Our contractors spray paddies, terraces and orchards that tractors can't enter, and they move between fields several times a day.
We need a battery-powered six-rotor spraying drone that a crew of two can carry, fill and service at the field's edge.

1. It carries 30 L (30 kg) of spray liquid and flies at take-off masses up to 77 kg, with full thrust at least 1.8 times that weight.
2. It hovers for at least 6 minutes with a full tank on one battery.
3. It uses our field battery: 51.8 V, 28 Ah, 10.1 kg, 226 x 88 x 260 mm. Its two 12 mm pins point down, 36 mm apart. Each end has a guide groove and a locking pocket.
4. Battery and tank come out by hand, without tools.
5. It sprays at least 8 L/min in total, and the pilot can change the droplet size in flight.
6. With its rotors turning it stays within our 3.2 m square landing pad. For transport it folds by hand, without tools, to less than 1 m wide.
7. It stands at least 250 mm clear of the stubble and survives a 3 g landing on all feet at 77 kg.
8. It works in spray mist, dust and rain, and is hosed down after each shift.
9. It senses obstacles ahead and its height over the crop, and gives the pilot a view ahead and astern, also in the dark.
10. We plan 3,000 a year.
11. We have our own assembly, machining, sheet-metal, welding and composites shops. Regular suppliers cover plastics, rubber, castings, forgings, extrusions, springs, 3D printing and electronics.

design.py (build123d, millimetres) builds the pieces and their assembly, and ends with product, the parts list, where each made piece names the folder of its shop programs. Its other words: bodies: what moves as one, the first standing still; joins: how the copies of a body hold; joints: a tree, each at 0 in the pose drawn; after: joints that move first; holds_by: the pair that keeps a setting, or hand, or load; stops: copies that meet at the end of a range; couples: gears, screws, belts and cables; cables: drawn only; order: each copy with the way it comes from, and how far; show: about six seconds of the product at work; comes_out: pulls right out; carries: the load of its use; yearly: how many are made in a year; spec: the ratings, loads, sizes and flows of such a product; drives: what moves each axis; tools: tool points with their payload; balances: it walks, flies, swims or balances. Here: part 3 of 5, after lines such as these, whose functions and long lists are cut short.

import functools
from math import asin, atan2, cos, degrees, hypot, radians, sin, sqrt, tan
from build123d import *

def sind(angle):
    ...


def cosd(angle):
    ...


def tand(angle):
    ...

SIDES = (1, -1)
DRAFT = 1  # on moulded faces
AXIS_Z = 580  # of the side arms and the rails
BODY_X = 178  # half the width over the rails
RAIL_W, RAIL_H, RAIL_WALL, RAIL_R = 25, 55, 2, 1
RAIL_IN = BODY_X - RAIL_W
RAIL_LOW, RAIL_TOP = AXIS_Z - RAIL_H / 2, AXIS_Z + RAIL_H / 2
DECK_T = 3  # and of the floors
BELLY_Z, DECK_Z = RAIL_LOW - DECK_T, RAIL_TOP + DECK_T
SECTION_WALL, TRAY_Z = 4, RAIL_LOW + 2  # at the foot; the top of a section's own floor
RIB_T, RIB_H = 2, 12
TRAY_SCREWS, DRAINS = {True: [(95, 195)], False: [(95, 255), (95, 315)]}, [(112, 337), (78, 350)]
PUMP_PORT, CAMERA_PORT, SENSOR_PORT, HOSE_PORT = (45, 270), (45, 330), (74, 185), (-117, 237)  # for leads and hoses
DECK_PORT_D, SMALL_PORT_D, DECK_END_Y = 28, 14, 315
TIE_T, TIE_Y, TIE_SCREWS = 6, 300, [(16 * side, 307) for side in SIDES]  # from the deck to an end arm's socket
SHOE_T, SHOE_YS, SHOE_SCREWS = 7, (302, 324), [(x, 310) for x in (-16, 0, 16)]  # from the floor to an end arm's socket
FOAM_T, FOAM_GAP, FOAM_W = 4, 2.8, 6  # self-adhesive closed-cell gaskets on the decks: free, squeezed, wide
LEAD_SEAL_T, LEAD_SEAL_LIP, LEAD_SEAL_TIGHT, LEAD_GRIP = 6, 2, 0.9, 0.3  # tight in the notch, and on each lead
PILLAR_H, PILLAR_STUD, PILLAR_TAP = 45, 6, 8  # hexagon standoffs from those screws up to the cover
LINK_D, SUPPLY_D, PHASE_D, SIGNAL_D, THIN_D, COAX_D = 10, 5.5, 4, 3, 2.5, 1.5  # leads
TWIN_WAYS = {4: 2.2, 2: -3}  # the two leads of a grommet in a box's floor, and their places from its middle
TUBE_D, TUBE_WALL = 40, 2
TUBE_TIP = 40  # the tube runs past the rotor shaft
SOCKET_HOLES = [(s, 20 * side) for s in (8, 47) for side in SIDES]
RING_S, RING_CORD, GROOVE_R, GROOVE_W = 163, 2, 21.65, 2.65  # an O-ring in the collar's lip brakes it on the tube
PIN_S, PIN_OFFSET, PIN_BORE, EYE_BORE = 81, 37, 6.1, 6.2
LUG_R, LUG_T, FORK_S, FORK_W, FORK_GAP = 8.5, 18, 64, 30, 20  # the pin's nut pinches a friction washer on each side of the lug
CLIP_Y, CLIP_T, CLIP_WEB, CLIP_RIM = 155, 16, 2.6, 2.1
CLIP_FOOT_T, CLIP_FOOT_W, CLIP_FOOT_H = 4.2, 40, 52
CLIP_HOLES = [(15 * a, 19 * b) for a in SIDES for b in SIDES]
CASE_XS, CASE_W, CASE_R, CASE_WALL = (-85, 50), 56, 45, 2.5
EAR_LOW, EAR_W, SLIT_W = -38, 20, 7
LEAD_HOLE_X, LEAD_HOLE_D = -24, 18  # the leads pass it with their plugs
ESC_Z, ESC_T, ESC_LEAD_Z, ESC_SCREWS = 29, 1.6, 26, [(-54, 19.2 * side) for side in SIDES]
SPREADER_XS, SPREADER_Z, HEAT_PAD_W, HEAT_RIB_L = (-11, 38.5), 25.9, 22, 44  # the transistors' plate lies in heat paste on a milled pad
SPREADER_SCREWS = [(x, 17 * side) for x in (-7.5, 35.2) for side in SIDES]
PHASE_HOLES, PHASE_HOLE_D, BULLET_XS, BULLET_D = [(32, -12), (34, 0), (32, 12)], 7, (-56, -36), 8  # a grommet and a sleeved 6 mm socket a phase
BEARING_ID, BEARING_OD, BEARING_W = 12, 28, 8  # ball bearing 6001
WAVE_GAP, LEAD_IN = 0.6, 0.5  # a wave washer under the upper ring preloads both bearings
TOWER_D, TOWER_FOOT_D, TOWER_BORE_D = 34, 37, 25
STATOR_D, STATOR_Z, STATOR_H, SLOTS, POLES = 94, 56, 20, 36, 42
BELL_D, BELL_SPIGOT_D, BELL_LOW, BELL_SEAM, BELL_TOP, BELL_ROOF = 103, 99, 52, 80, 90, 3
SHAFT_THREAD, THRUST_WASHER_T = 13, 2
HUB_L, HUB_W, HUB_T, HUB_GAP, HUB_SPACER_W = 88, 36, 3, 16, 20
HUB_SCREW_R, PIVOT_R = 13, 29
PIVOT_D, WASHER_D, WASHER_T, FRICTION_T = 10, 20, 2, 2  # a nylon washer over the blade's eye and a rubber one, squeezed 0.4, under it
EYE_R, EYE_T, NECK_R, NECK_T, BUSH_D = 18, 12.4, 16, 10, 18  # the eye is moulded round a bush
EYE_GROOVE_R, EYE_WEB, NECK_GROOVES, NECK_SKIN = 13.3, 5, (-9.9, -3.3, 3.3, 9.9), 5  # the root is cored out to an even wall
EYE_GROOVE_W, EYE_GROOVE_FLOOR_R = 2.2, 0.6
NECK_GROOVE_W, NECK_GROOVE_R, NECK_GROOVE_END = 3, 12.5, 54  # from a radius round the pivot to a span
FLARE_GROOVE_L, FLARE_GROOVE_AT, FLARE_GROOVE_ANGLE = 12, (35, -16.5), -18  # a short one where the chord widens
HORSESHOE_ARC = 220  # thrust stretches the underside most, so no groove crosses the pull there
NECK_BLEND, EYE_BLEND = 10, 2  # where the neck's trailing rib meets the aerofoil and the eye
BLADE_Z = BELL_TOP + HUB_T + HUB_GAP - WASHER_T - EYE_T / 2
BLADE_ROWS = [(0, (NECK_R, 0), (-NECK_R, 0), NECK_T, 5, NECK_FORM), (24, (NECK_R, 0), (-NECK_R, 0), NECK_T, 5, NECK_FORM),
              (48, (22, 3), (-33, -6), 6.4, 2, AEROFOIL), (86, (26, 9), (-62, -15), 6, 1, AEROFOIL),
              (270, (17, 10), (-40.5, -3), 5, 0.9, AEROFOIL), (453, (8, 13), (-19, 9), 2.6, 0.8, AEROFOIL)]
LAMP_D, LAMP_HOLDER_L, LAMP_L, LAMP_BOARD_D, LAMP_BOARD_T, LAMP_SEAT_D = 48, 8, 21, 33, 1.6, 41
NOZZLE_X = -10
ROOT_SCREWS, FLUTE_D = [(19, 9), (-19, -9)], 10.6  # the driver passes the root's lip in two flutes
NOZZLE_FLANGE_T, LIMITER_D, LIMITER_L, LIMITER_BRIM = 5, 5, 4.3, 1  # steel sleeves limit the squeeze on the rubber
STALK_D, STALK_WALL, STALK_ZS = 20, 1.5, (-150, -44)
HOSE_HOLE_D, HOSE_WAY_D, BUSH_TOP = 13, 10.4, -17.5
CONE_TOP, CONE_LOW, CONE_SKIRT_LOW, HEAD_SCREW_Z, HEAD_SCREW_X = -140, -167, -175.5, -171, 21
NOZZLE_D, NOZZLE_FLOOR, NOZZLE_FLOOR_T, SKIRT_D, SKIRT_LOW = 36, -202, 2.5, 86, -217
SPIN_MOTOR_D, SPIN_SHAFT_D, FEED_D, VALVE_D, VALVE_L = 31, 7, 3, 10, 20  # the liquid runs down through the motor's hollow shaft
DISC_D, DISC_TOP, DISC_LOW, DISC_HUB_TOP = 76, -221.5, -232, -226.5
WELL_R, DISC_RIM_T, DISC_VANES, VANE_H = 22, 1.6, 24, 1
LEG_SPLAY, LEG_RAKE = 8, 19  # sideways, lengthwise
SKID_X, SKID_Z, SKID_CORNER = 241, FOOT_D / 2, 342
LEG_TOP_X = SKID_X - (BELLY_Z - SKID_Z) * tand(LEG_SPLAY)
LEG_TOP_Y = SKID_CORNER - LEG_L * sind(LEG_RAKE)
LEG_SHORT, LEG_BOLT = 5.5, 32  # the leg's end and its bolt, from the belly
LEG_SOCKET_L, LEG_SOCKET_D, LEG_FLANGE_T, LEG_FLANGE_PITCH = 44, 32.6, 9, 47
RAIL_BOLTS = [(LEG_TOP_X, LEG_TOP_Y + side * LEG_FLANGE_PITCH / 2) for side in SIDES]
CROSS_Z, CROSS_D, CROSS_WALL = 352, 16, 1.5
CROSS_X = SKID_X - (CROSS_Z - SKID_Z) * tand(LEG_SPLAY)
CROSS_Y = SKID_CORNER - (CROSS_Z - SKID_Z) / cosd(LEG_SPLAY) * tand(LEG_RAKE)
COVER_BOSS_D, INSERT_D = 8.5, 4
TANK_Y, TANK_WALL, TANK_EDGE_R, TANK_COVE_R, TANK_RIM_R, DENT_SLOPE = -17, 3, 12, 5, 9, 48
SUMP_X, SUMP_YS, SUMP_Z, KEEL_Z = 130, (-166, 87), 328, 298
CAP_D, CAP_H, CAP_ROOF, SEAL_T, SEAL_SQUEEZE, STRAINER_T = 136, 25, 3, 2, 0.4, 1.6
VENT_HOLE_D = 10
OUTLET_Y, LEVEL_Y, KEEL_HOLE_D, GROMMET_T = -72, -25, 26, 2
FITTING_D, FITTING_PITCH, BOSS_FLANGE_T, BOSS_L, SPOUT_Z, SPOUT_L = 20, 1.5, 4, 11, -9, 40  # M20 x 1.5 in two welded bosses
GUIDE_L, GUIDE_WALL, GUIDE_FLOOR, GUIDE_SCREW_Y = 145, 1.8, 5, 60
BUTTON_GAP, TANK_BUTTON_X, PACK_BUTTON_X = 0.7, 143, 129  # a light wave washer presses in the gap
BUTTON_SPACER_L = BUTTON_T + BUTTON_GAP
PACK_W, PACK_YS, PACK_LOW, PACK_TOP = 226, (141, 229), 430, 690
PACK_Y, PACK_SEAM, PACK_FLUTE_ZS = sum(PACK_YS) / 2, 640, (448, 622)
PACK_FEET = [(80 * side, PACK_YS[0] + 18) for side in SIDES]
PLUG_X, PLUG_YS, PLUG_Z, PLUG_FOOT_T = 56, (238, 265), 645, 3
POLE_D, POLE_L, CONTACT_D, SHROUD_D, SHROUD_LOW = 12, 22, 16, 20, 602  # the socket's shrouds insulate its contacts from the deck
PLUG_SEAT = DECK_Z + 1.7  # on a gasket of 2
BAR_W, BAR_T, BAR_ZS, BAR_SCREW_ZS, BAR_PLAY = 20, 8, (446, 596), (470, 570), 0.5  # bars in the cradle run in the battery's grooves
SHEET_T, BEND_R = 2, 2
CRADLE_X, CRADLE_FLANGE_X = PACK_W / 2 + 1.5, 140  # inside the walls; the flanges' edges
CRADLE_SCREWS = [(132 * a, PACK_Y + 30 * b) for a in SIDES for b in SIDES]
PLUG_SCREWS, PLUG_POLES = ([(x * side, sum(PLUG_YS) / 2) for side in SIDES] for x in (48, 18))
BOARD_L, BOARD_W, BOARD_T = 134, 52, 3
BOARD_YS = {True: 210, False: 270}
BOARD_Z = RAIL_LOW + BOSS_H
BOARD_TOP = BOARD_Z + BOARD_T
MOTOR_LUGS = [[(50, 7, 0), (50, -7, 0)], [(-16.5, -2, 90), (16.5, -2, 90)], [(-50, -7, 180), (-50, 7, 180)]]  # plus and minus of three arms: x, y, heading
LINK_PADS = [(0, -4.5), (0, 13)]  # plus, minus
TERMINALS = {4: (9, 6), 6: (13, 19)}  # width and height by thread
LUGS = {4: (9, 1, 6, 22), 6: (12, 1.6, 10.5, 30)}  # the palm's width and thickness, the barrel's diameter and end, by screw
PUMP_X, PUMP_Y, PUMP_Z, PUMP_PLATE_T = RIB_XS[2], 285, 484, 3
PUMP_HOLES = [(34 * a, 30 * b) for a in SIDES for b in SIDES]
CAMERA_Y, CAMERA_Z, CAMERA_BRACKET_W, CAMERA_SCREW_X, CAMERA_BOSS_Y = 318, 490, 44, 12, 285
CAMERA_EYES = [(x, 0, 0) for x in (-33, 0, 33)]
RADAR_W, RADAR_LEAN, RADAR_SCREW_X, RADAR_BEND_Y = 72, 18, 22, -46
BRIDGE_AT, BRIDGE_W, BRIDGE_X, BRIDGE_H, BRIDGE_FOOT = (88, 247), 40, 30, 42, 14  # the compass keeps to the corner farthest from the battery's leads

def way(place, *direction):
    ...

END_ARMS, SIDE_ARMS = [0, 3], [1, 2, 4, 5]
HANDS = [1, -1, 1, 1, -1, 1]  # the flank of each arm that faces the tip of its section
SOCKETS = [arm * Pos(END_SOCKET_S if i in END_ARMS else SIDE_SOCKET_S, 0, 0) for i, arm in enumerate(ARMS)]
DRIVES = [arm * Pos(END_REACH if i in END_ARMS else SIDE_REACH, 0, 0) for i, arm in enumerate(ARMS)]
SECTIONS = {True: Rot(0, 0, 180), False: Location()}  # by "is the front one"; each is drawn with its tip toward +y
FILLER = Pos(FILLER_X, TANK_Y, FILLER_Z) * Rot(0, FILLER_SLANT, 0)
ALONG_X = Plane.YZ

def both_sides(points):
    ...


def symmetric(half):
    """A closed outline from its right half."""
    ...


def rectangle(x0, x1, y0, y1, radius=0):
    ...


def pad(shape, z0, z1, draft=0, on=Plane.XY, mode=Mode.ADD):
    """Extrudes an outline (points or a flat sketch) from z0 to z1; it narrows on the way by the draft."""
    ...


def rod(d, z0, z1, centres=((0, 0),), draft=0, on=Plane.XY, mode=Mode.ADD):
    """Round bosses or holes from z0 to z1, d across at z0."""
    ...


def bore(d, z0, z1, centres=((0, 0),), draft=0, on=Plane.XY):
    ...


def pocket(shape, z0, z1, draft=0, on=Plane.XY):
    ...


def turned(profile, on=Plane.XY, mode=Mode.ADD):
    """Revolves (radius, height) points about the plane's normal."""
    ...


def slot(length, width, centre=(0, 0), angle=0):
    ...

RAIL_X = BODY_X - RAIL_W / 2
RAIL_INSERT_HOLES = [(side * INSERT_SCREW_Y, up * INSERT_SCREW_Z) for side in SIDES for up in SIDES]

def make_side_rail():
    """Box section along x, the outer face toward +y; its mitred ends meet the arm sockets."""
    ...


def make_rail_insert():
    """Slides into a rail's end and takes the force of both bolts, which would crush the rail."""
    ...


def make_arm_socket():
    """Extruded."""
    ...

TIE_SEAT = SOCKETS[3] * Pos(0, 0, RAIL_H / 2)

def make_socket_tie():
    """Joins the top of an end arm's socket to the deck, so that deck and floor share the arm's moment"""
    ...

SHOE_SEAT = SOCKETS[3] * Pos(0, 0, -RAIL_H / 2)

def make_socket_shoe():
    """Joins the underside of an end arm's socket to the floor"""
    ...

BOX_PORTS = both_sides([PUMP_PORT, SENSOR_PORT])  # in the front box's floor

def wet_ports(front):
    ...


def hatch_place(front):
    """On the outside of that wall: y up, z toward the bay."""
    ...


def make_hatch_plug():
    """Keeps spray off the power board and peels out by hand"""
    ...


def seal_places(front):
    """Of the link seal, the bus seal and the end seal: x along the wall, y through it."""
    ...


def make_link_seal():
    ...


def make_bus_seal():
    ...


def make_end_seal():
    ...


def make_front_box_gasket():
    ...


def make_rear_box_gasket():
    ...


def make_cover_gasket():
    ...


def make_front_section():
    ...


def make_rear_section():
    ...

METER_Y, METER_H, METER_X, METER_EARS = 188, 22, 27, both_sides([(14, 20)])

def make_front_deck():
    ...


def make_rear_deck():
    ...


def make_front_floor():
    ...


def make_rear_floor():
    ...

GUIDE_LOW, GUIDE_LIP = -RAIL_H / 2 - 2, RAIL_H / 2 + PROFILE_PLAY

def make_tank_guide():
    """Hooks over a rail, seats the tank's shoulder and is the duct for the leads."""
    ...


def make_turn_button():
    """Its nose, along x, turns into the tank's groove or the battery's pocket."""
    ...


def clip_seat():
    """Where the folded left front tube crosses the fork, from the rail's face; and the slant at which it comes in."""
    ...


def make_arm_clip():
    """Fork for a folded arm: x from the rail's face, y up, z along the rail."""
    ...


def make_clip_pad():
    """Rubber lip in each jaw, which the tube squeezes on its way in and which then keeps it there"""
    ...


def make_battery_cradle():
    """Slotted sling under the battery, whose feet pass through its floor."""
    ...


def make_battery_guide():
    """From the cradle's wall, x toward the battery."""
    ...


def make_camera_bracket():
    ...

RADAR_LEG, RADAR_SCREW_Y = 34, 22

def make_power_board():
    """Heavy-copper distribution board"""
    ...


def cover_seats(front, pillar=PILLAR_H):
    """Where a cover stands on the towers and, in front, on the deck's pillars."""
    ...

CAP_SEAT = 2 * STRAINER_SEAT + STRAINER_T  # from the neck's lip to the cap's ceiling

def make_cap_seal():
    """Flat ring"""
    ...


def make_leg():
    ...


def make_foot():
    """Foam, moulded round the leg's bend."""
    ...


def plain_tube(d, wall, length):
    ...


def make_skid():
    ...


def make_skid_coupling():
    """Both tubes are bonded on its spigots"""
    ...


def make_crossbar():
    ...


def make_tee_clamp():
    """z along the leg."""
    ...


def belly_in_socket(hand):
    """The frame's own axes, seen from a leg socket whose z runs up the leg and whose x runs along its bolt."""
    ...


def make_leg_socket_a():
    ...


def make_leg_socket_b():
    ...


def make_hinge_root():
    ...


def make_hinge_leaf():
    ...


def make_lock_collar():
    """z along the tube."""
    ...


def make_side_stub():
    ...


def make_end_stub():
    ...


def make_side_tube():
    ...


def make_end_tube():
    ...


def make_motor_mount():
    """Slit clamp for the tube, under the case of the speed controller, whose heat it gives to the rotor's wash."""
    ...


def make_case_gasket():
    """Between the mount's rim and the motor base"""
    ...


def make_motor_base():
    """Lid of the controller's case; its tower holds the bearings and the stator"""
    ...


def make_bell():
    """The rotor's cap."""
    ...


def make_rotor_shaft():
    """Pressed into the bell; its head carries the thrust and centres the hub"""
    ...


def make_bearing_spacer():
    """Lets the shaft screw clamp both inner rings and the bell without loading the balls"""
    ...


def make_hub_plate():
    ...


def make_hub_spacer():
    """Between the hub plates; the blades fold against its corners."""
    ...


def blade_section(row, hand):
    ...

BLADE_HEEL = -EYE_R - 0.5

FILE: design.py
def make_blade_bush():
    """Its knurl is left out and its waist keys it in the blade"""
    r, end = BUSH_D / 2, EYE_T / 2
    with BuildPart() as bush:
        turned([(0, 0), (r - 0.8, 0), (r - 0.8, 1.5), (r, 2.3), (r, end), (0, end)])
        bore(PIVOT_D + 0.05, 0, end)
        bore(PIVOT_D + 2 * LEAD_IN, end, end - 1, draft=45)
        mirror(about=Plane.XY)
    return bush.part


def neck_grooves(hand):
    """In the underside; their floor follows the upper face."""
    half, (flare_x, flare_y) = NECK_GROOVE_W / 2, FLARE_GROOVE_AT
    with BuildPart() as grooves:
        with Locations((0, 0, -NECK_SKIN)):
            add(loft([blade_section(row, hand) for row in BLADE_ROWS[:4]], ruled=True, mode=Mode.PRIVATE))
        with BuildPart(mode=Mode.INTERSECT):
            for y in NECK_GROOVES:
                pad(rectangle(sqrt(NECK_GROOVE_R ** 2 - y ** 2), NECK_GROOVE_END, y - half, y + half, half - 0.2), -EYE_T / 2 - 1, EYE_T / 2, 3)
            pad(slot(FLARE_GROOVE_L, NECK_GROOVE_W, (flare_x, hand * flare_y), hand * FLARE_GROOVE_ANGLE), -EYE_T / 2 - 1, EYE_T / 2, 3)
    return grooves.part


def eye_grooves():
    """A ring in the upper face, and in the lower a horseshoe that is open toward the neck."""
    r, half = EYE_GROOVE_R, EYE_GROOVE_W / 2
    with BuildSketch() as horseshoe:
        SlotArc(CenterArc((0, 0), r, 180 - HORSESHOE_ARC / 2, HORSESHOE_ARC, mode=Mode.PRIVATE), EYE_GROOVE_W)
    with BuildPart() as grooves:
        pad(horseshoe.sketch, -EYE_T / 2, -EYE_WEB / 2, 4)
        fillet(grooves.edges().group_by(Axis.Z)[-1], EYE_GROOVE_FLOOR_R)
        turned([(r - half + 0.3, EYE_WEB / 2, EYE_GROOVE_FLOOR_R), (r + half - 0.3, EYE_WEB / 2, EYE_GROOVE_FLOOR_R), (r + half, EYE_T / 2), (r - half, EYE_T / 2)])
    return grooves.part


def blade(hand):
    """Along x from its pivot; hand 1 leads toward +y. It is set at the cone angle that it takes in flight."""
    with BuildPart() as part:
        loft([blade_section(row, hand) for row in BLADE_ROWS], ruled=True)
        fillet(part.edges().sort_by_distance((BLADE_ROWS[1][0], -hand * NECK_R, 0))[0], NECK_BLEND)
        for side in SIDES:
            rod(2 * EYE_R, 0, side * EYE_T / 2, draft=3)
            pad(rectangle(BLADE_HEEL, 2 - EYE_R, -3, 3), 0, side * 2.5, DRAFT)  # the gate's scar stays outside the eye
        add([eye_grooves(), neck_grooves(hand), make_blade_bush()], mode=Mode.SUBTRACT)
        bore(BUSH_D - 3, -EYE_T, EYE_T)
        fillet(part.edges().sort_by_distance((EYE_R * cosd(45), -hand * EYE_R * sind(45), 1 - NECK_T / 2))[0], EYE_BLEND)
    return part.part


def make_blade_ccw():
    return blade(1)


def make_blade_cw():
    return blade(-1)


LAMP_PLUG_R, LAMP_PLUG_L, LAMP_FLOOR = TUBE_D / 2 - TUBE_WALL - 0.05, 10, 2.5
LAMP_PINS = [(side * 12, 0) for side in SIDES]


def make_lamp_holder():
    """Plugs the tube's end; z outward."""
    r, plug, seat = LAMP_D / 2 - 2, LAMP_PLUG_R, LAMP_SEAT_D / 2 - 0.08
    with BuildPart() as holder:
        turned([(6, 0), (plug - 2.2, 0), (plug - 2, -LAMP_PLUG_L), (plug - 0.8, -LAMP_PLUG_L), (plug - 0.15, 1 - LAMP_PLUG_L), (plug, 0), (r + 0.6, 0),
                (r + 0.4, LAMP_HOLDER_L), (seat + 0.1, LAMP_HOLDER_L), (seat, LAMP_FLOOR), (6, LAMP_FLOOR)])
        rod(2.4, LAMP_FLOOR, LAMP_FLOOR + 2.5, LAMP_PINS)
    return holder.part


LENS_TAB_Z, LENS_PRONG_X = 14, 5


def lens_room():
    r = LAMP_SEAT_D / 2 - 2
    return [(0, 0), (r, 0), (r - 0.45, LAMP_L + 3.5, 3), (0, LAMP_L + 4.5)]


def make_lamp_lens():
    """Clear cap with a forked drip tab; z outward, the tab toward -y."""
    r = LAMP_SEAT_D / 2
    with BuildPart() as lens:
        turned([(0, 0), (r - 0.15, 0), (r, LENS_TAB_Z), (r - 0.5, LAMP_L + 5.5, 5), (0, LAMP_L + 6.5)])
        x = LENS_PRONG_X
        pad(symmetric([(x - 2.4, -r - 4, 2), (x - 2.2, -r - 13, 1), (x + 2.2, -r - 13, 1), (x + 3, 3 - r)]), LENS_TAB_Z, LENS_TAB_Z + 2.2)
        turned(lens_room(), mode=Mode.SUBTRACT)
    return lens.part


def make_lamp_board():
    """Three LEDs under the lens"""
    with BuildPart() as board:
        rod(LAMP_BOARD_D, 0, LAMP_BOARD_T)
        bore(2.5, 0, LAMP_BOARD_T, LAMP_PINS)
    return board.part


# ---- Nozzle: origin on the tube's axis above the stalk ----

def make_nozzle_root():
    """Rubber, so that the stalk gives way in a knock; its bush takes the hose into the tube."""
    top, r = EAR_LOW - NOZZLE_FLANGE_T, STALK_D / 2
    with BuildPart() as root:
        pad(rectangle(-27, 27, -17, 17, 8), EAR_LOW, top)
        turned([(0, top), (16, top), (16, -49), (18, -50.5), (18, -53), (16, -54.5), (16, -58), (22, -60), (22, -64, 1), (0, -64)])
        bore(2 * r, STALK_ZS[1], -64)
        rod(HOSE_HOLE_D, EAR_LOW, BUSH_TOP, draft=0.5)
        bore(HOSE_WAY_D, BUSH_TOP, STALK_ZS[1])
        bore(LIMITER_D, EAR_LOW, top, ROOT_SCREWS)
        bore(FLUTE_D, top, -64, ROOT_SCREWS)
    return root.part


STALK_L = STALK_ZS[1] - STALK_ZS[0]


def make_nozzle_stalk():
    return plain_tube(STALK_D, STALK_WALL, STALK_L)


def cap_room():
    r, seat, sleeve = STALK_D / 2, STALK_ZS[0], NOZZLE_D / 2 + 0.15
    return [(0, CONE_SKIRT_LOW), (sleeve + 0.5, CONE_SKIRT_LOW), (sleeve + 0.1, CONE_SKIRT_LOW + 0.8), (sleeve, CONE_LOW), (sleeve - 1.6, CONE_LOW),
            (r - 1, seat - 2), (r - 1, seat), (0, seat)]


def nozzle_cap_blank():
    r, seat, rim = STALK_D / 2, STALK_ZS[0], NOZZLE_D / 2 + 2.2
    with BuildPart() as cap:
        turned([(r + 0.2, CONE_TOP), (r + 2, CONE_TOP), (r + 2.3, seat + 2), (rim - 0.2, CONE_LOW + 1), (rim, CONE_SKIRT_LOW), (0, CONE_SKIRT_LOW), (0, seat), (r + 0.05, seat)])
        pad(rectangle(-HEAD_SCREW_X - 0.05, HEAD_SCREW_X + 0.05, -4, 4), CONE_SKIRT_LOW, CONE_LOW, 0.6)  # ears for the screws
        turned(cap_room(), mode=Mode.SUBTRACT)
    return cap.part


def make_nozzle_cap():
    """Two screws through its ears hold the body and the motor, which come off for cleaning."""
    with BuildPart() as cap:
        add(nozzle_cap_blank())
        bore(3.2, -NOZZLE_D, NOZZLE_D, [(0, HEAD_SCREW_Z)], on=ALONG_X)
    return cap.part


def skirt_room():
    r, floor, rim = NOZZLE_D / 2, NOZZLE_FLOOR, SKIRT_D / 2
    return [(0, SKIRT_LOW), (rim - 2, SKIRT_LOW), (rim - 2.2, floor - 11.4), (rim - 11.6, floor - 7.2), (r - 1, floor - 4), (r - 3, floor - NOZZLE_FLOOR_T), (0, floor - NOZZLE_FLOOR_T)]


def nozzle_body_blank():
    r, floor, rim = NOZZLE_D / 2, NOZZLE_FLOOR, SKIRT_D / 2
    with BuildPart() as body:
        turned([(0, floor), (r - 2.35, floor), (r - 2, CONE_LOW), (r, CONE_LOW), (r + 0.35, floor - 2, 3),
                (rim - 11, floor - 5), (rim - 0.3, floor - 10, 2), (rim, SKIRT_LOW), (0, SKIRT_LOW)])
        for side in SIDES:  # bumps that shed drips
            pad(rectangle(*sorted((side * 27, side * 36)), -1.5, 1.5), floor - 8, floor - 1, 4)
        turned(skirt_room(), mode=Mode.SUBTRACT)
        bore(SPIN_SHAFT_D + 2, floor, floor - 3)
    return body.part


def make_nozzle_body():
    """Holds the disc motor."""
    with BuildPart() as body:
        add(nozzle_body_blank())
        bore(3.2, -NOZZLE_D, NOZZLE_D, [(0, HEAD_SCREW_Z)], on=ALONG_X)
    return body.part


def spin_shaft_section(grow=0):
    with BuildSketch() as section:
        Circle(SPIN_SHAFT_D / 2 + grow)
        split(bisect_by=Plane.YZ.offset(SPIN_SHAFT_D / 2 - 0.8 + grow), keep=Keep.BOTTOM)
    return section.sketch


DISC_WEB = 2  # a screw draws the web against the shaft's end
SPIN_SHAFT_END = DISC_LOW + DISC_WEB


def make_spray_disc():
    """The liquid spreads round the well's steep wall, spills evenly on to the level brim, and leaves its vanes level, under the skirt. The inside is"""
    r, floor, well = DISC_D / 2, DISC_LOW + 2, WELL_R
    with BuildPart() as disc:
        turned([(0, DISC_LOW), (well + 1.2, DISC_LOW, 4), (well + 2.4, DISC_TOP - 3.4, 3), (r, DISC_TOP - DISC_RIM_T), (r, DISC_TOP),
                (well, DISC_TOP, 2), (well - 0.7, floor, 2), (5.9, floor), (5.6, DISC_HUB_TOP), (0, DISC_HUB_TOP)])
        with BuildPart(mode=Mode.PRIVATE) as vane:
            pad(rectangle(well + 3, r - 0.1, -0.7, 0.7), DISC_TOP, DISC_TOP + VANE_H, 5)
        with PolarLocations(0, DISC_VANES):
            add(vane.part)
        pocket(spin_shaft_section(0.05), SPIN_SHAFT_END, DISC_HUB_TOP, -0.5)
        bore(2.3, SPIN_SHAFT_END, DISC_LOW, draft=DRAFT)
    return disc.part


# ---- Bought parts ----

def hexagon(across_flats):
    return [(across_flats / sqrt(3) * cosd(60 * k), across_flats / sqrt(3) * sind(60 * k)) for k in range(6)]


def screw(standard, d, length):
    """ISO 7380 button head or ISO 4762 cap head; the shank points to -z."""
    head, high, key = {"ISO7380": {3: (5.7, 1.65, 2), 4: (7.6, 2.2, 2.5), 5: (9.5, 2.75, 3), 6: (10.5, 3.3, 4)},
                       "ISO4762": {2: (3.8, 2, 1.5), 3: (5.5, 3, 2.5), 4: (7, 4, 3), 6: (10, 6, 5)}}[standard][d]
    r = head / 2
    crown = [(r, 0.15 * high), (0.88 * r, 0.45 * high), (0.45 * r, high)] if standard == "ISO7380" else [(r, 0.9 * high), (0.9 * r, high)]
    with BuildPart() as part:
        turned([(0, -length), (0.39 * d, -length), (d / 2, 0.12 * d - length), (d / 2, 0), (r, 0), *crown, (0, high)])
        pocket(hexagon(key), high, 0.45 * high)
    return part.part


def set_screw(d, length):
    with BuildPart() as part:
        turned([(0, -length), (0.39 * d, -length), (d / 2, 0.12 * d - length), (d / 2, 0), (0, 0)])
        pocket(hexagon(d / 2), 0, -0.4 * d)
    return part.part


def tapping_screw(d, length):
    r, high = 0.95 * d, 0.83 * d
    with BuildPart() as part:
        turned([(0, -length), (0.1 * d, -length), (d / 2, 0.8 * d - length), (d / 2, 0), (r, 0), (r, 0.57 * high), (0.66 * r, high), (0, high)])
        for angle in (0, 90):
            pocket(slot(d, 0.2 * d, angle=angle), high, high / 2)
    return part.part


def lock_nut(d):
    flats, body, high = {4: (7, 3.2, 5), 6: (10, 5.2, 7)}[d]
    with BuildPart() as nut:
        pad(hexagon(flats), 0, body)
        rod(0.94 * flats, body, high, draft=18)
        bore(d, 0, high)
    return nut.part


def standoff():
    """M3, tapped below and with a stud on top."""
    with BuildPart() as part:
        pad(hexagon(5.5), 0, PILLAR_H)
        rod(3, PILLAR_H, PILLAR_H + PILLAR_STUD)
        bore(3, 0, PILLAR_TAP)
    return part.part


def ring(inside, outside, height):
    with BuildPart() as part:
        rod(outside, 0, height)
        bore(inside, 0, height)
    return part.part


def grommet(hole, wall, inside, tight=0.1):
    """Rubber top hat with a bead behind the wall, which starts at z = 0"""
    r, bush = hole / 2 + tight, inside / 2
    brim, bead = r + 2, r + 0.2 * (r - bush)
    with BuildPart() as part:
        turned([(bush, -GROMMET_T), (brim, -GROMMET_T, 1), (brim, 0), (r, 0), (r, wall), (bead, wall + 0.3), (r - 0.5, wall + GROMMET_T), (bush, wall + GROMMET_T)])
    return part.part


def make_twin_grommet():
    """Shut but for the two holes that grip its leads"""
    wall = TRAY_Z - BELLY_Z
    with BuildPart() as twin:
        add(grommet(SMALL_PORT_D, wall, SMALL_PORT_D - 3, 0.5))
        rod(SMALL_PORT_D - 3, -GROMMET_T, wall)
        for d, x in TWIN_WAYS.items():
            bore(d - LEAD_GRIP, -GROMMET_T, wall, [(x, 0)])
    return twin.part


def make_vent_valve():
    """Rubber duckbill: lets air into the tank and no liquid out"""
    r = VENT_HOLE_D / 2 + 0.1
    with BuildPart() as valve:
        turned([(0, -14), (1.5, -14), (r - 0.5, -5), (r + 0.5, -TANK_WALL - 0.3), (r, -TANK_WALL), (r, 0), (8, 0), (8, 1.5, 1), (2.5, 1.5), (2.5, -6), (0, -12)])
    return valve.part


def flanged_spacer(length):
    """The flange below"""
    with BuildPart() as spacer:
        rod(LIMITER_D, 0, -length)
        rod(8, -length, -length - LIMITER_BRIM)
        bore(3.2, 0, -length - LIMITER_BRIM)
    return spacer.part


def terminal(size):
    """Brass block with a thread; its pins in the board are left out"""
    width, high = TERMINALS[size]
    with BuildPart() as block:
        pad(rectangle(-width / 2, width / 2, -width / 2, width / 2, 0.5), 0, high)
        bore(size, high, max(high - 2 * size, 0))
    return block.part


def lug(size):
    """Crimped on its lead and sleeved"""
    width, palm, barrel, end = LUGS[size]
    with BuildPart() as eye:
        pad(slot(end / 2 + width / 2, width, (end / 4 - width / 4, 0)), 0, palm)
        rod(barrel, 0.4 * end, end, [(0, barrel / 2)], on=ALONG_X)
        bore(1.07 * size, 0, palm)
    return eye.part


def make_stator():
    """Laminated and wound"""
    low, high, r = STATOR_Z, STATOR_Z + STATOR_H, STATOR_D / 2
    with BuildPart() as stator:
        rod(66, low, high)
        for z0, z1 in ((low, low + 8), (high, high - 8)):
            rod(58, z0, z1, mode=Mode.SUBTRACT)
        rod(TOWER_D + 6, low, high)
        bore(TOWER_D + 0.04, low, high)
        with Locations((0, 0, (low + high) / 2)):
            with PolarLocations(24.5, 12):  # for the cooling air
                Cylinder(4, STATOR_H, mode=Mode.SUBTRACT)
        with BuildPart(mode=Mode.PRIVATE) as tooth:
            pad(rectangle(32, r - 1, -1.5, 1.5), low, high)
            pad(rectangle(r - 1.6, r - 0.1, -3, 3), low, high)
            pad(rectangle(-2.8, 2.8, low - 3.5, high + 3.5, 2.4), 34, r - 2.5, on=ALONG_X)
        with PolarLocations(0, SLOTS):
            add(tooth.part)
    return stator.part


def make_magnet_ring():
    """Steel yoke."""
    r = BELL_SPIGOT_D / 2
    with BuildPart() as yoke:
        rod(BELL_D, BELL_LOW, BELL_SEAM)
        bore(BELL_SPIGOT_D + 0.04, BELL_LOW, BELL_SEAM)
        with Locations((0, 0, STATOR_Z + STATOR_H / 2)):
            with PolarLocations(r - 0.9, POLES):
                Box(2.2, 5.6, STATOR_H)
    return yoke.part


BULLET_Z = ESC_Z + ESC_T + BULLET_D / 2


def make_speed_controller():
    """Potted board whose transistors lie on a heat spreader. The arm's leads are potted in under it."""
    top, plate = ESC_Z + ESC_T, SPREADER_Z + 1.5
    with BuildPart() as esc:
        pad(rectangle(*SPREADER_XS, -21, 21, 2), SPREADER_Z, plate)
        rod(6, plate, ESC_Z, SPREADER_SCREWS)
        with Locations((sum(SPREADER_XS) / 2, 0, (plate + ESC_Z) / 2)):
            with GridLocations(11.5, 7.5, 3, 3):
                Box(10, 6, ESC_Z - plate)
        pad([(-74.5, -15), (-66.5, -22), (42, -22, 3), (42, 22, 3), (-66.5, 22), (-74.5, 15)], ESC_Z, top)
        rod(12.5, top, top + 20, [(-67, y) for y in (-13, 0, 13)])
        pad(rectangle(LEAD_HOLE_X - 8, LEAD_HOLE_X + 8, -8, 8, 2), ESC_LEAD_Z, ESC_Z)
        sockets = [(y, BULLET_Z) for _, y in PHASE_HOLES]
        pad(rectangle(*BULLET_XS, -14, 14), top, BULLET_Z - 2)
        rod(BULLET_D, *BULLET_XS, sockets, on=ALONG_X)
        bore(3.2, SPREADER_Z, top, ESC_SCREWS + SPREADER_SCREWS)
    return esc.part


SPIN_ROTOR_ZS, FEED_END, JET_D, JET_Z, DISC_TAP = (NOZZLE_FLOOR + 5, CONE_LOW - 12), DISC_TOP + 2, 1.8, DISC_HUB_TOP + 2, 4
VALVE_STEM, HEAD_SCREW_DEPTH = 6, 8


def make_disc_motor():
    """The feed pipe stands still inside the shaft, so that no seal turns"""
    r = SPIN_MOTOR_D / 2 + 0.35
    with BuildPart() as case:
        rod(SPIN_MOTOR_D, NOZZLE_FLOOR, CONE_LOW)
        rod(2 * r, CONE_LOW - 8, CONE_LOW)
        bore(20.6, SPIN_ROTOR_ZS[0] - 0.1, SPIN_ROTOR_ZS[1] + 0.1)
        bore(SPIN_SHAFT_D + 0.04, NOZZLE_FLOOR, SPIN_ROTOR_ZS[1] + 3)
        rod(FEED_D + 1, FEED_END, SPIN_ROTOR_ZS[1] + 3)
        bore(FEED_D, FEED_END, CONE_LOW)
        bore(5, CONE_LOW, CONE_LOW - VALVE_STEM - 1)
        for side in SIDES:
            bore(3, side * r, side * (r - HEAD_SCREW_DEPTH), [(0, HEAD_SCREW_Z)], on=ALONG_X)
    return case.part


def make_disc_motor_rotor():
    """Four cross holes in the shaft throw the liquid at the wall of the disc's well"""
    with BuildPart() as rotor:
        rod(20, *SPIN_ROTOR_ZS)
        rod(SPIN_SHAFT_D, DISC_HUB_TOP + 0.3, SPIN_ROTOR_ZS[1] + 2.8)
        pad(spin_shaft_section(), DISC_HUB_TOP + 0.3, SPIN_SHAFT_END)
        bore(FEED_D + 1.6, JET_Z - 1, SPIN_ROTOR_ZS[1] + 2.8)
        for across in (Plane.XZ, ALONG_X):
            bore(JET_D, -SPIN_SHAFT_D, SPIN_SHAFT_D, [(0, JET_Z)], on=across)
        bore(2, SPIN_SHAFT_END, SPIN_SHAFT_END + DISC_TAP)
    return rotor.part


def make_drip_valve():
    """Grips the hose, and shuts when the pump stops."""
    with BuildPart() as valve:
        pad(hexagon(VALVE_D - 1), 0, 6)
        rod(VALVE_D - 1, 6, VALVE_L)
        rod(5, 0, -VALVE_STEM)
        bore(FEED_D, -VALVE_STEM, VALVE_L)
        bore(5, VALVE_L, VALVE_L - 10)
    return valve.part


def o_ring(inside, cord):
    with BuildPart() as part:
        Torus((inside + cord) / 2, cord / 2)
    return part.part


PUMP_AXIS = Plane((0, 0, 0), (-1, 0, 0), (0, 1, 0))
PUMP_FOOT = BELLY_Z - PUMP_Z
PUMP_PORT_X, PUMP_PORT_Y, PUMP_PORT_Z = 36, 32, -12  # the mouths of its two elbows


def make_pump():
    """Origin on its shaft, the head toward +y; it hangs by its own bracket."""
    with BuildPart() as pump:
        rod(52, -42, 16, on=PUMP_AXIS)
        with Locations(*[(0, y, 0) for y in (-34, -24, -14, -4)]):
            Cylinder(28, 3, rotation=(90, 0, 0))
        pad(rectangle(-29, 29, -35, 29, 9), 16, 58, on=PUMP_AXIS)
        pad(rectangle(-20, 20, -22, 18, 8), 58, 69, 8, on=PUMP_AXIS)
        rod(12, -PUMP_PORT_X, PUMP_PORT_X, [(PUMP_PORT_Y + 14, PUMP_PORT_Z)], on=ALONG_X)
        rod(13, PUMP_PORT_Y, PUMP_PORT_Y + 21, both_sides([(PUMP_PORT_X, PUMP_PORT_Z)]), on=PUMP_AXIS)
        bore(7, PUMP_PORT_Y, PUMP_PORT_Y + 16, both_sides([(PUMP_PORT_X, PUMP_PORT_Z)]), on=PUMP_AXIS)
        pad(rectangle(-40, 40, -37, 37, 5), PUMP_FOOT, PUMP_FOOT - PUMP_PLATE_T)
        for y in (-32, 22):
            pad(rectangle(-22, 22, y, y + 8), 10, PUMP_FOOT - PUMP_PLATE_T)
        pad(rectangle(-27, 27, -40, 40, 4), 34, 42)
        bore(3.9, PUMP_FOOT, PUMP_FOOT - PUMP_PLATE_T, PUMP_HOLES)
        bore(30.4, -30.1, 8.1, on=PUMP_AXIS)
        bore(8.04, -42, 30, on=PUMP_AXIS)
    return pump.part


def make_pump_rotor():
    with BuildPart() as rotor:
        rod(30, -30, 8, on=PUMP_AXIS)
        rod(8, -41.5, 29.8, on=PUMP_AXIS)
    return rotor.part


GROOVE_X, GROOVE_FLARE = CRADLE_X - BAR_T - BAR_PLAY, 30


def make_battery():
    """With its sunk handle, the seam and flutes of its case, its feet and the plug that points down behind it."""
    x, groove = PACK_W / 2, BAR_W / 2 + BAR_PLAY
    with BuildPart() as pack:
        pad(rectangle(-x, x, *PACK_YS, 8), PACK_LOW, PACK_TOP)
        chamfer(pack.edges().group_by(Axis.Z)[-1], 4)
        chamfer(pack.edges().group_by(Axis.Z)[0], 3)
        with BuildPart(mode=Mode.SUBTRACT):
            pad(rectangle(-x - 1, x + 1, PACK_YS[0] - 1, PACK_YS[1] + 1), PACK_SEAM, PACK_SEAM + 1.2)
            pocket(rectangle(0.8 - x, x - 0.8, PACK_YS[0] + 0.8, PACK_YS[1] - 0.8, 7.2), PACK_SEAM, PACK_SEAM + 1.2)
        with Locations(*[(0, y, sum(PACK_FLUTE_ZS) / 2) for y in PACK_YS]):
            with GridLocations(30, 1, 7, 1):
                Box(12, 3, PACK_FLUTE_ZS[1] - PACK_FLUTE_ZS[0], mode=Mode.SUBTRACT)
        pocket(slot(200, 44, (0, PACK_Y)), PACK_TOP, PACK_TOP - 22)
        pad(rectangle(-101, 101, PACK_Y - 8, PACK_Y + 8), PACK_TOP - 9, PACK_TOP - 1)
        flared = symmetric([(groove + 12, PACK_LOW), (groove, PACK_LOW + GROOVE_FLARE), (groove, BAR_ZS[1] + 3)])
        for side in SIDES:
            pocket(rectangle(PACK_Y - 26, PACK_Y + 26, 660, 672, 4), side * x, side * (x - 5), on=ALONG_X)
            pocket([(PACK_Y + y, z) for y, z in flared], side * x, side * GROOVE_X, on=ALONG_X)
            pocket(rectangle(PACK_Y - 18, PACK_Y + 18, DECK_Z + 1, DECK_Z + 8), side * x, side * (x - 7), on=ALONG_X)
        pad([(PACK_YS[1] - 1, PLUG_Z), (PLUG_YS[1], PLUG_Z), (PLUG_YS[1], 674), (PLUG_YS[1] - 10, 684), (PACK_YS[1] - 1, 684)], -PLUG_X, PLUG_X, on=ALONG_X)
        pocket(rectangle(-14, 14, PLUG_YS[0], PLUG_YS[0] + 10, 3), 684, 683)  # its switch
        rod(POLE_D, PLUG_Z, PLUG_Z - POLE_L + 3, PLUG_POLES)
        rod(POLE_D, PLUG_Z - POLE_L + 3, PLUG_Z - POLE_L, PLUG_POLES, 30)
        rod(20, PACK_LOW, PACK_LOW - 11, PACK_FEET)
    return pack.part


CONTACT_LOW, CONTACT_FOOT, SOCKET_TOP = BOARD_TOP + TERMINALS[6][1], 8, PLUG_Z - 2


def make_socket_contact():
    """Stands on a terminal of the rear board, and is screwed to it through its own bore"""
    top = SOCKET_TOP - 2
    with BuildPart() as contact:
        rod(CONTACT_D, CONTACT_LOW, top)
        bore(POLE_D + 2, top, top - 1, draft=45)
        bore(POLE_D, top, PLUG_Z - POLE_L - 2)
        bore(11, top, CONTACT_LOW + CONTACT_FOOT)
        bore(6.6, top, CONTACT_LOW)
    return contact.part


def make_battery_socket():
    with BuildPart() as socket:
        pad(rectangle(-54, 54, *PLUG_YS, 4), PLUG_SEAT, PLUG_SEAT + PLUG_FOOT_T)
        pad(rectangle(-38, 38, *PLUG_YS, 4), PLUG_SEAT, SOCKET_TOP)
        rod(SHROUD_D, PLUG_SEAT, SHROUD_LOW, PLUG_POLES)
        bore(CONTACT_D, SHROUD_LOW, SOCKET_TOP - 2, PLUG_POLES)
        bore(POLE_D + 6, SOCKET_TOP, SOCKET_TOP - 2, PLUG_POLES, 45)
        bore(3.4, PLUG_SEAT, PLUG_SEAT + PLUG_FOOT_T, PLUG_SCREWS)
    return socket.part


def make_camera():
    """Lens between two lamps; its back on z = 0."""
    with BuildPart() as camera:
        pad(slot(102, 36), 0, 26)
        chamfer(camera.edges().group_by(Axis.Z)[-1], 2)
        rod(26, 26, 30, CAMERA_EYES, 10)
        bore(17, 30, 28, CAMERA_EYES)
        bore(3, 0, 8, both_sides([(CAMERA_SCREW_X, 0)]))
    return camera.part


def make_camera_glass():
    with BuildPart() as glass:
        turned([(0, 28), (8.5, 28), (8.5, 30), (5, 31.5), (0, 32)])
    return glass.part


def make_obstacle_radar():
    with BuildPart() as radar:
        pad(rectangle(-RADAR_W / 2, RADAR_W / 2, -RADAR_W / 2, RADAR_W / 2, 5), 0, 17)
        chamfer(radar.edges().group_by(Axis.Z)[-1], 1.5)
        bore(3, 0, 8, both_sides([(RADAR_SCREW_X, RADAR_SCREW_Y - 2)]))
    return radar.part


def make_ground_radar():
    with BuildPart() as radar:
        pad(rectangle(-RADAR_W / 2, RADAR_W / 2, -32, 32, 6), 0, -12)
        pad(rectangle(-32, 32, -29, 29, 6), -12, -34, 3)
        bore(4, 0, -10, both_sides([(RADAR_SCREW_X, 0)]))
    return radar.part


def make_stub_antenna():
    with BuildPart() as antenna:
        turned([(0, -8), (2, -8), (2, 0), (8, 0), (8, 8), (10.5, 11), (10.5, 72, 2), (0, 72)])
    return antenna.part


def make_whip_antenna():
    with BuildPart() as antenna:
        turned([(0, -9), (2, -9), (2, 0), (4.5, 0), (4.5, 22), (2.5, 28), (2, 120, 1), (0, 120)])
    return antenna.part


def module(length, width, height):
    """A cased electronic unit with a row of sockets in each side"""
    with BuildPart() as case:
        pad(rectangle(-length / 2, length / 2, -width / 2, width / 2, 4), 0, height)
        chamfer(case.edges().group_by(Axis.Z)[-1], 1.5)
        with Locations(*[(0, side * width / 2, height / 2) for side in SIDES]):
            with GridLocations(length / 5, 1, 4, 1):
                Box(length / 7, 3, 4, mode=Mode.SUBTRACT)
        with Locations(*[(side * length / 2, 0, height / 2) for side in SIDES]):
            with GridLocations(1, width / 4, 1, 3):
                Box(3, width / 6, 4, mode=Mode.SUBTRACT)
    return case.part


def make_satellite_antenna():
    with BuildPart() as puck:
        turned([(0, 0), (31, 0), (31, 14, 6), (0, 16)])
    return puck.part


FITTING_L = BOSS_L + SEAL_T - SEAL_SQUEEZE


def make_tank_boss():
    """Spun into its hole, which welds its flange to the keel"""
    with BuildPart() as boss:
        rod(2 * FITTING_D, 0, -BOSS_FLANGE_T)
        rod(KEEL_HOLE_D, 0, BOSS_L - BOSS_FLANGE_T)
        bore(FITTING_D, -BOSS_FLANGE_T, BOSS_L)
    return boss.part


def make_tank_outlet():
    """Elbow with a coupling that shuts when its plug is drawn."""
    r, spout = FITTING_D / 2, [(0, SPOUT_Z)]
    with BuildPart() as outlet:
        turned([(0, -16), (12, -16), (12, -2), (16, -2), (16, 0), (r, 0), (r, FITTING_L), (9, FITTING_L), (9, 54, 3), (0, 54)])
        rod(14, 0, SPOUT_L - 12, spout, on=Plane.XZ)
        bore(8, 0, SPOUT_L, spout, on=Plane.XZ)
        bore(11, 14, SPOUT_L, spout, on=Plane.XZ)
        bore(14, -13, 52)
        with Locations(*[(0, 0, FITTING_L + 2.4 + 8 * k) for k in range(5)]):
            with PolarLocations(8, 4):
                Box(5, 7, 4, mode=Mode.SUBTRACT)
    return outlet.part


def make_outlet_plug():
    """Stays on the suction hose when the tank is lifted out"""
    spout = [(0, SPOUT_Z)]
    with BuildPart() as plug:
        rod(11, 14, SPOUT_L, spout, on=Plane.XZ)
        rod(15, SPOUT_L - 12, SPOUT_L - 4, spout, on=Plane.XZ)
        bore(8, 0, SPOUT_L, spout, on=Plane.XZ)
    return plug.part


def make_level_switch():
    """Its lead plugs in from below"""
    r = FITTING_D / 2
    with BuildPart() as switch:
        turned([(0, -8), (4, -8), (4, -4), (15, -4), (15, 0), (r, 0), (r, FITTING_L), (3, FITTING_L), (3, 20), (8, 21), (8, 40), (3, 41), (3, 52), (0, 52)])
    return switch.part


def make_flow_meter():
    """Hangs from z = 0: one inlet below, an outlet at each end"""
    with BuildPart() as meter:
        pad(rectangle(5 - METER_X, METER_X - 5, -15, 15, 3), 0, -METER_H)
        rod(13, -METER_X, METER_X, [(0, -METER_H / 2)], on=ALONG_X)
        rod(15, 0, -METER_H - 8)
        pad(rectangle(-19, 19, 10, 25, 3), 0, -3)
        bore(3.4, 0, -3, METER_EARS)
        bore(7, -METER_X, METER_X, [(0, -METER_H / 2)], on=ALONG_X)
        bore(9, -METER_H / 2, -METER_H - 8)
    return meter.part


MANIFOLD_X, MANIFOLD_Y, MANIFOLD_REACH, MANIFOLD_PORTS, HOSE_Z = -92, 340, 12, (-21, -7, 7, 21), AXIS_Z + 7  # outside the dry box


def make_manifold():
    """An inlet and three outlets on one gallery"""
    ports = [(x, HOSE_Z - RAIL_LOW - RIB_H) for x in MANIFOLD_PORTS]
    with BuildPart() as block:
        pad(rectangle(-28, 28, -7, 7, 3), 0, ports[0][1] + 7)
        rod(12, 0, MANIFOLD_REACH, ports, on=Plane.XZ)
        bore(8, 0, MANIFOLD_REACH, ports[:1], on=Plane.XZ)
        bore(5, 0, MANIFOLD_REACH, ports[1:], on=Plane.XZ)
        bore(6, -25, 25, [(0, ports[0][1])], on=ALONG_X)
    return block.part

# ---- Where the copies stand ----

UP, DOWN = (0, 0, 1), (0, 0, -1)
HEAD_UP, HEAD_DOWN, HEAD_LEFT, HEAD_RIGHT, HEAD_OUT = Location(), Rot(180, 0, 0), Rot(-90, 0, 0), Rot(90, 0, 0), Rot(0, 90, 0)  # +z, -z, +y, -y, +x
FRONT, REAR = SECTIONS[True], SECTIONS[False]
ENDS = (True, False)
HALF_TURNS = [Location(), Rot(0, 0, 180)]


def spread(places, points, turn=HEAD_UP):
    """Every point on every place."""
    return [place * Pos(*point) * turn for place in places for point in points]


def level(points, z):
    return [(p[0], p[1], z) for p in points]


def flanks(places, xs, y, z=0):
    """Screw heads on both flanks."""
    return [place * Pos(x, side * y, z) * (HEAD_LEFT if side > 0 else HEAD_RIGHT) for place in places for x in xs for side in SIDES]


def leg_place(sx, sy):
    along, up = Vector(0, sy, 0), Vector(-sx * sind(LEG_SPLAY), 0, cosd(LEG_SPLAY))
    return Plane((sx * SKID_X, 0, SKID_Z), along, along.cross(up)).location


def tee_place(sx, sy):
    down, inward = way(leg_place(sx, sy), sind(LEG_RAKE), -cosd(LEG_RAKE), 0), Vector(-sx, 0, 0)
    return Plane((sx * CROSS_X, sy * CROSS_Y, CROSS_Z), (inward - down * inward.dot(down)).normalized(), down).location


CORNERS = [(1, 1), (-1, -1), (-1, 1), (1, -1)]  # of the legs: two with socket A, two with socket B
LEGS = [leg_place(*corner) for corner in CORNERS]
TEES = [tee_place(*corner) for corner in CORNERS]

LEG_SOCKETS = [turn * Pos(hand * LEG_TOP_X, LEG_TOP_Y, BELLY_Z) * belly_in_socket(hand).inverse() for hand in SIDES for turn in HALF_TURNS]
LEG_BOLT_X = LEG_SOCKET_D / 2 - (LEG_BOLT + 5) * tand(DRAFT)
RAILS = [turn * Pos(RAIL_X, 0, AXIS_Z) * Rot(0, 0, -90) for turn in HALF_TURNS]
GUIDES = [turn * Pos(RAIL_IN, 0, AXIS_Z) * Rot(0, 0, -90) for turn in HALF_TURNS]
CLIPS = [Plane((sx * BODY_X, sy * CLIP_Y, AXIS_Z), (sx, 0, 0), (0, -sx * sy, 0)).location for sx in SIDES for sy in SIDES]
SIDE_SOCKETS = [SOCKETS[i] for i in SIDE_ARMS]
SOCKET_BOLTS = [socket * Rot(0 if hand > 0 else 180, 0, 0) for socket, hand in zip(SOCKETS, HANDS)]
FRONT_SOCKETS = [SOCKETS[1], SOCKETS[5]]
BOARDS = [SECTIONS[front] * Pos(0, BOARD_YS[front], BOARD_Z) for front in ENDS]
PUMPS = [FRONT * Pos(side * PUMP_X, PUMP_Y, PUMP_Z) for side in SIDES]
CAMERAS = [SECTIONS[front] * Pos(0, CAMERA_Y, CAMERA_Z) * HEAD_LEFT for front in ENDS]
RADARS = Pos(0, -CROSS_Y, CROSS_Z)
BRIDGE = FRONT * Pos(*BRIDGE_AT, DECK_Z) * Rot(0, 0, 90)
UNITS = {"flight controller": ((0, 212), (72, 46, 18)), "power module": ((0, 270), (54, 40, 14)),  # place and size on the front deck
         "receiver": ((-98, 222), (56, 44, 15)), "hub": (BRIDGE_AT, (36, 50, 14))}
TWIN_GROMMETS = [Pos(x, y, BELLY_Z) * Rot(0, 0, turn) for (x, y), turn in zip(BOX_PORTS, (0, 180, 90, 90))]
FLOW_METER = FRONT * Pos(0, METER_Y, BELLY_Z)
MANIFOLDS = [SECTIONS[front] * Pos(MANIFOLD_X, MANIFOLD_Y, RAIL_LOW + RIB_H) for front in ENDS]
COVER_SEATS, COVER_SCREWS = ([SECTIONS[front] * Pos(*tower) for front in ENDS for tower in cover_seats(front, pillar)] for pillar in (PILLAR_H, 0))
FITTING_Z = KEEL_Z - BOSS_FLANGE_T - SEAL_T + SEAL_SQUEEZE
RAIL_INSERTS = [rail * Rot(0, turn, 0) * Pos(LEG_TOP_Y, 0, 0) for rail in RAILS for turn in (0, 180)]
BUTTONS = [*(turn * Pos(TANK_BUTTON_X, 0, AXIS_Z + GUIDE_LOW) * Rot(0, 180, 0) for turn in HALF_TURNS),
           *(Pos(0, PACK_Y, DECK_Z + SHEET_T) * turn * Pos(PACK_BUTTON_X, 0, 0) * Rot(0, 0, 180) for turn in HALF_TURNS)]
BARS = [Pos(0, PACK_Y, 0) * turn * Pos(-CRADLE_X, 0, 0) for turn in HALF_TURNS]
MOTOR_TERMINALS = [board * Pos(x, y, BOARD_T) for board in BOARDS for pair in MOTOR_LUGS for x, y, _ in pair]
LINK_TERMINALS = [board * Pos(*point, BOARD_T) for board in BOARDS for point in LINK_PADS]
MOTOR_EYES = [place * Pos(0, 0, TERMINALS[4][1]) * Rot(0, 0, heading) for place, (*_, heading) in zip(MOTOR_TERMINALS, 2 * sum(MOTOR_LUGS, []))]
LINK_EYES = [Pos(place.position) * Pos(0, 0, TERMINALS[6][1]) for place in LINK_TERMINALS]
CAP = FILLER * Pos(0, 0, CAP_SEAT)
HUB_ANGLES = [91, 86, 92, 92, 90, 92]
HUBS = [drive * Rot(0, 0, angle) for drive, angle in zip(DRIVES, HUB_ANGLES)]
SPINS = [1, -1, 1, -1, 1, -1]  # neighbours turn opposite ways, so half of the blades are of the other hand
BLADES = [[hub * turn * Pos(PIVOT_R, 0, BLADE_Z) for turn in HALF_TURNS] for hub in HUBS]
HUB_TOP = BELL_TOP + 2 * HUB_T + HUB_GAP
LAMPS = [drive * Pos(TUBE_TIP, 0, 0) * ALONG_X.location for drive in DRIVES]
NOZZLES = [drive * Pos(NOZZLE_X, 0, 0) for drive in DRIVES]

if __name__ == "__main__":
    side_rail, arm_socket, tank_guide, arm_clip = make_side_rail(), make_arm_socket(), make_tank_guide(), make_arm_clip()
    camera_bracket, camera, camera_glass, power_board = make_camera_bracket(), make_camera(), make_camera_glass(), make_power_board()
    leg, foot, skid, skid_coupling, crossbar, tee_clamp = make_leg(), make_foot(), make_skid(), make_skid_coupling(), make_crossbar(), make_tee_clamp()
    leg_socket_a, leg_socket_b = make_leg_socket_a(), make_leg_socket_b()
    side_stub, end_stub, side_tube, end_tube = make_side_stub(), make_end_stub(), make_side_tube(), make_end_tube()
    hinge_root, hinge_leaf, lock_collar = make_hinge_root(), make_hinge_leaf(), make_lock_collar()
    motor_mount, motor_base, speed_controller, stator = make_motor_mount(), make_motor_base(), make_speed_controller(), make_stator()
    bell, magnet_ring, rotor_shaft, hub_plate, hub_spacer = make_bell(), make_magnet_ring(), make_rotor_shaft(), make_hub_plate(), make_hub_spacer()
    blade_ccw, blade_cw, lamp_holder, lamp_board, lamp_lens = make_blade_ccw(), make_blade_cw(), make_lamp_holder(), make_lamp_board(), make_lamp_lens()
    nozzle_root, nozzle_stalk, nozzle_cap, nozzle_body = make_nozzle_root(), make_nozzle_stalk(), make_nozzle_cap(), make_nozzle_body()
    disc_motor, disc_motor_rotor, spray_disc = make_disc_motor(), make_disc_motor_rotor(), make_spray_disc()
    pump, pump_rotor, manifold = make_pump(), make_pump_rotor(), make_manifold()
    stub_antenna, whip_antenna, socket_contact = make_stub_antenna(), make_whip_antenna(), make_socket_contact()
    cap_seal, clip_pad, hatch_plug, lead_grommet = make_cap_seal(), make_clip_pad(), make_hatch_plug(), grommet(PHASE_HOLE_D, CASE_WALL, PHASE_D - LEAD_GRIP, LEAD_GRIP)
    inner_ring, outer_ring = ring(BEARING_ID, 17.1, BEARING_W), ring(17.7, BEARING_OD, BEARING_W)
    wave_washer, hinge_washer, collar_ring = ring(23, 27.6, WAVE_GAP + 0.2), ring(EYE_BORE, 16, (FORK_GAP - LUG_T) / 2), o_ring(TUBE_D, RING_CORD)
    thrust_washer, insert, pivot_sleeve, pillar = ring(5.3, 15, THRUST_WASHER_T), ring(3, INSERT_D, -4), ring(6.1, PIVOT_D, HUB_GAP), standoff()
    blade_washer, friction_washer = ring(PIVOT_D + 0.5, WASHER_D, WASHER_T), ring(PIVOT_D + 0.5, WASHER_D, FRICTION_T)
    rail_insert, socket_tie, socket_shoe, bearing_spacer = make_rail_insert(), make_socket_tie(), make_socket_shoe(), make_bearing_spacer()
    limiter, button_spacer, turn_button, button_washer = flanged_spacer(LIMITER_L), flanged_spacer(BUTTON_SPACER_L), make_turn_button(), ring(5.3, 9, BUTTON_GAP + 0.2)
    motor_terminal, main_terminal, motor_lug, link_lug, battery_guide = terminal(4), terminal(6), lug(4), lug(6), make_battery_guide()
    blade_bush, drip_valve, tank_boss, fitting_seal = make_blade_bush(), make_drip_valve(), make_tank_boss(), ring(FITTING_D, 28, SEAL_T)
    belly_grommet, leaf_screw = grommet(SMALL_PORT_D, TRAY_Z - BELLY_Z, SMALL_PORT_D - 3), set_screw(4, 6)
    deck_grommet, sensor_grommet = grommet(DECK_PORT_D, DECK_T, DECK_PORT_D - 3), grommet(SMALL_PORT_D, DECK_T, SMALL_PORT_D - 3)
    link_seal, bus_seal, end_seal, twin_grommet, case_gasket = make_link_seal(), make_bus_seal(), make_end_seal(), make_twin_grommet(), make_case_gasket()
    units = {name: FRONT * Pos(*centre, DECK_Z) * module(*size) for name, (centre, size) in UNITS.items()}
    button = functools.cache(functools.partial(screw, "ISO7380"))
    cap_head = functools.cache(functools.partial(screw, "ISO4762"))
    tapping, nut = functools.cache(tapping_screw), functools.cache(lock_nut)

    assembly = Compound(children=[
        FRONT * make_front_section(),  # Front section-1
        REAR * make_rear_section(),  # Rear section-1
        FRONT * Pos(0, 0, BELLY_Z) * make_front_floor(),  # Front floor-1
        REAR * Pos(0, 0, BELLY_Z) * make_rear_floor(),  # Rear floor-1
        *[p * tapping(3.5, 13) for front in ENDS for p in spread([SECTIONS[front]], level(both_sides(TRAY_SCREWS[front]), BELLY_Z), HEAD_DOWN)],  # Tray screw
        *[p * belly_grommet for front in ENDS for p in spread([SECTIONS[front]], level(wet_ports(front), BELLY_Z))],  # Belly grommet
        *[FRONT * p * twin_grommet for p in TWIN_GROMMETS],  # Twin grommet
        *[SECTIONS[front] * seal_places(front)[0] * link_seal for front in ENDS],  # Link seal
        *[SECTIONS[front] * seal_places(front)[1] * bus_seal for front in ENDS],  # Bus seal
        *[SECTIONS[front] * seal_places(front)[2] * end_seal for front in ENDS],  # End seal
        FRONT * Pos(0, 0, RAIL_TOP - FOAM_T) * make_front_box_gasket(),  # Front box gasket-1
        REAR * Pos(0, 0, RAIL_TOP - FOAM_T) * make_rear_box_gasket(),  # Rear box gasket-1
        FRONT * Pos(0, 0, DECK_Z) * make_cover_gasket(),  # Cover gasket-1
        FRONT * Pos(0, 0, RAIL_TOP) * make_front_deck(),  # Front deck-1
        REAR * Pos(0, 0, RAIL_TOP) * make_rear_deck(),  # Rear deck-1
        *[p * deck_grommet for p in spread([FRONT], level(both_sides([PUMP_PORT]), DECK_Z), HEAD_DOWN)],  # Deck grommet
        *[p * sensor_grommet for p in spread([FRONT], level(both_sides([SENSOR_PORT]), DECK_Z), HEAD_DOWN)],  # Sensor grommet
        *[SECTIONS[front] * socket_tie for front in ENDS],  # Socket tie
        *[p * button(5, 12) for p in spread([FRONT, REAR], level(TIE_SCREWS, RAIL_TOP), HEAD_DOWN)],  # Tie foot screw
        *[p * button(5, 12) for p in spread([FRONT * TIE_SEAT, REAR * TIE_SEAT], level(SOCKET_HOLES, TIE_T))],  # Tie screw
        *[SECTIONS[front] * socket_shoe for front in ENDS],  # Socket shoe
        *[p * button(5, 12) for p in spread([FRONT, REAR], level(SHOE_SCREWS, BELLY_Z), HEAD_DOWN)],  # Shoe foot screw
        *[p * button(5, 16) for p in spread([FRONT * SHOE_SEAT, REAR * SHOE_SEAT], level(SOCKET_HOLES, -SHOE_T), HEAD_DOWN)],  # Shoe screw
        *[SECTIONS[front] * hatch_place(front) * hatch_plug for front in ENDS],  # Hatch plug
        *[p * side_rail for p in RAILS],  # Side rail
        *[p * rail_insert for p in RAIL_INSERTS],  # Rail insert
        *[p * button(4, 6) for p in spread(RAILS, [(x, RAIL_W / 2, z) for x, z in RAIL_INSERT_HOLES], HEAD_LEFT)],  # Insert screw
        *[p * button(6, 70) for p in spread(HALF_TURNS, level(both_sides(RAIL_BOLTS), DECK_Z))],  # Rail bolt
        *[p * tank_guide for p in GUIDES],  # Tank guide
        *[p * tapping(3.5, 9.5) for p in spread(GUIDES, both_sides([(GUIDE_SCREW_Y, RAIL_W / 2, GUIDE_LOW)]), HEAD_DOWN)],  # Guide screw
        *[p * arm_clip for p in CLIPS],  # Arm clip
        *[p * clip_seat() * turn * clip_pad for p in CLIPS for turn in (HEAD_UP, HEAD_DOWN)],  # Clip pad
        *[p * tapping(3.5, 9.5) for p in spread(CLIPS, [(CLIP_FOOT_T + 0.1, y, z) for z, y in CLIP_HOLES], HEAD_OUT)],  # Clip screw
        Pos(0, PACK_Y, 0) * make_battery_cradle(),  # Battery cradle-1
        *[Pos(x, y, DECK_Z + SHEET_T) * button(3, 5) for x, y in CRADLE_SCREWS],  # Cradle screw
        *[p * battery_guide for p in BARS],  # Battery guide
        *[p * button(4, 8) for p in spread(BARS, [(-SHEET_T, 0, z) for z in BAR_SCREW_ZS], Rot(0, -90, 0))],  # Bar screw
        *[p * turn_button for p in BUTTONS],  # Turn button
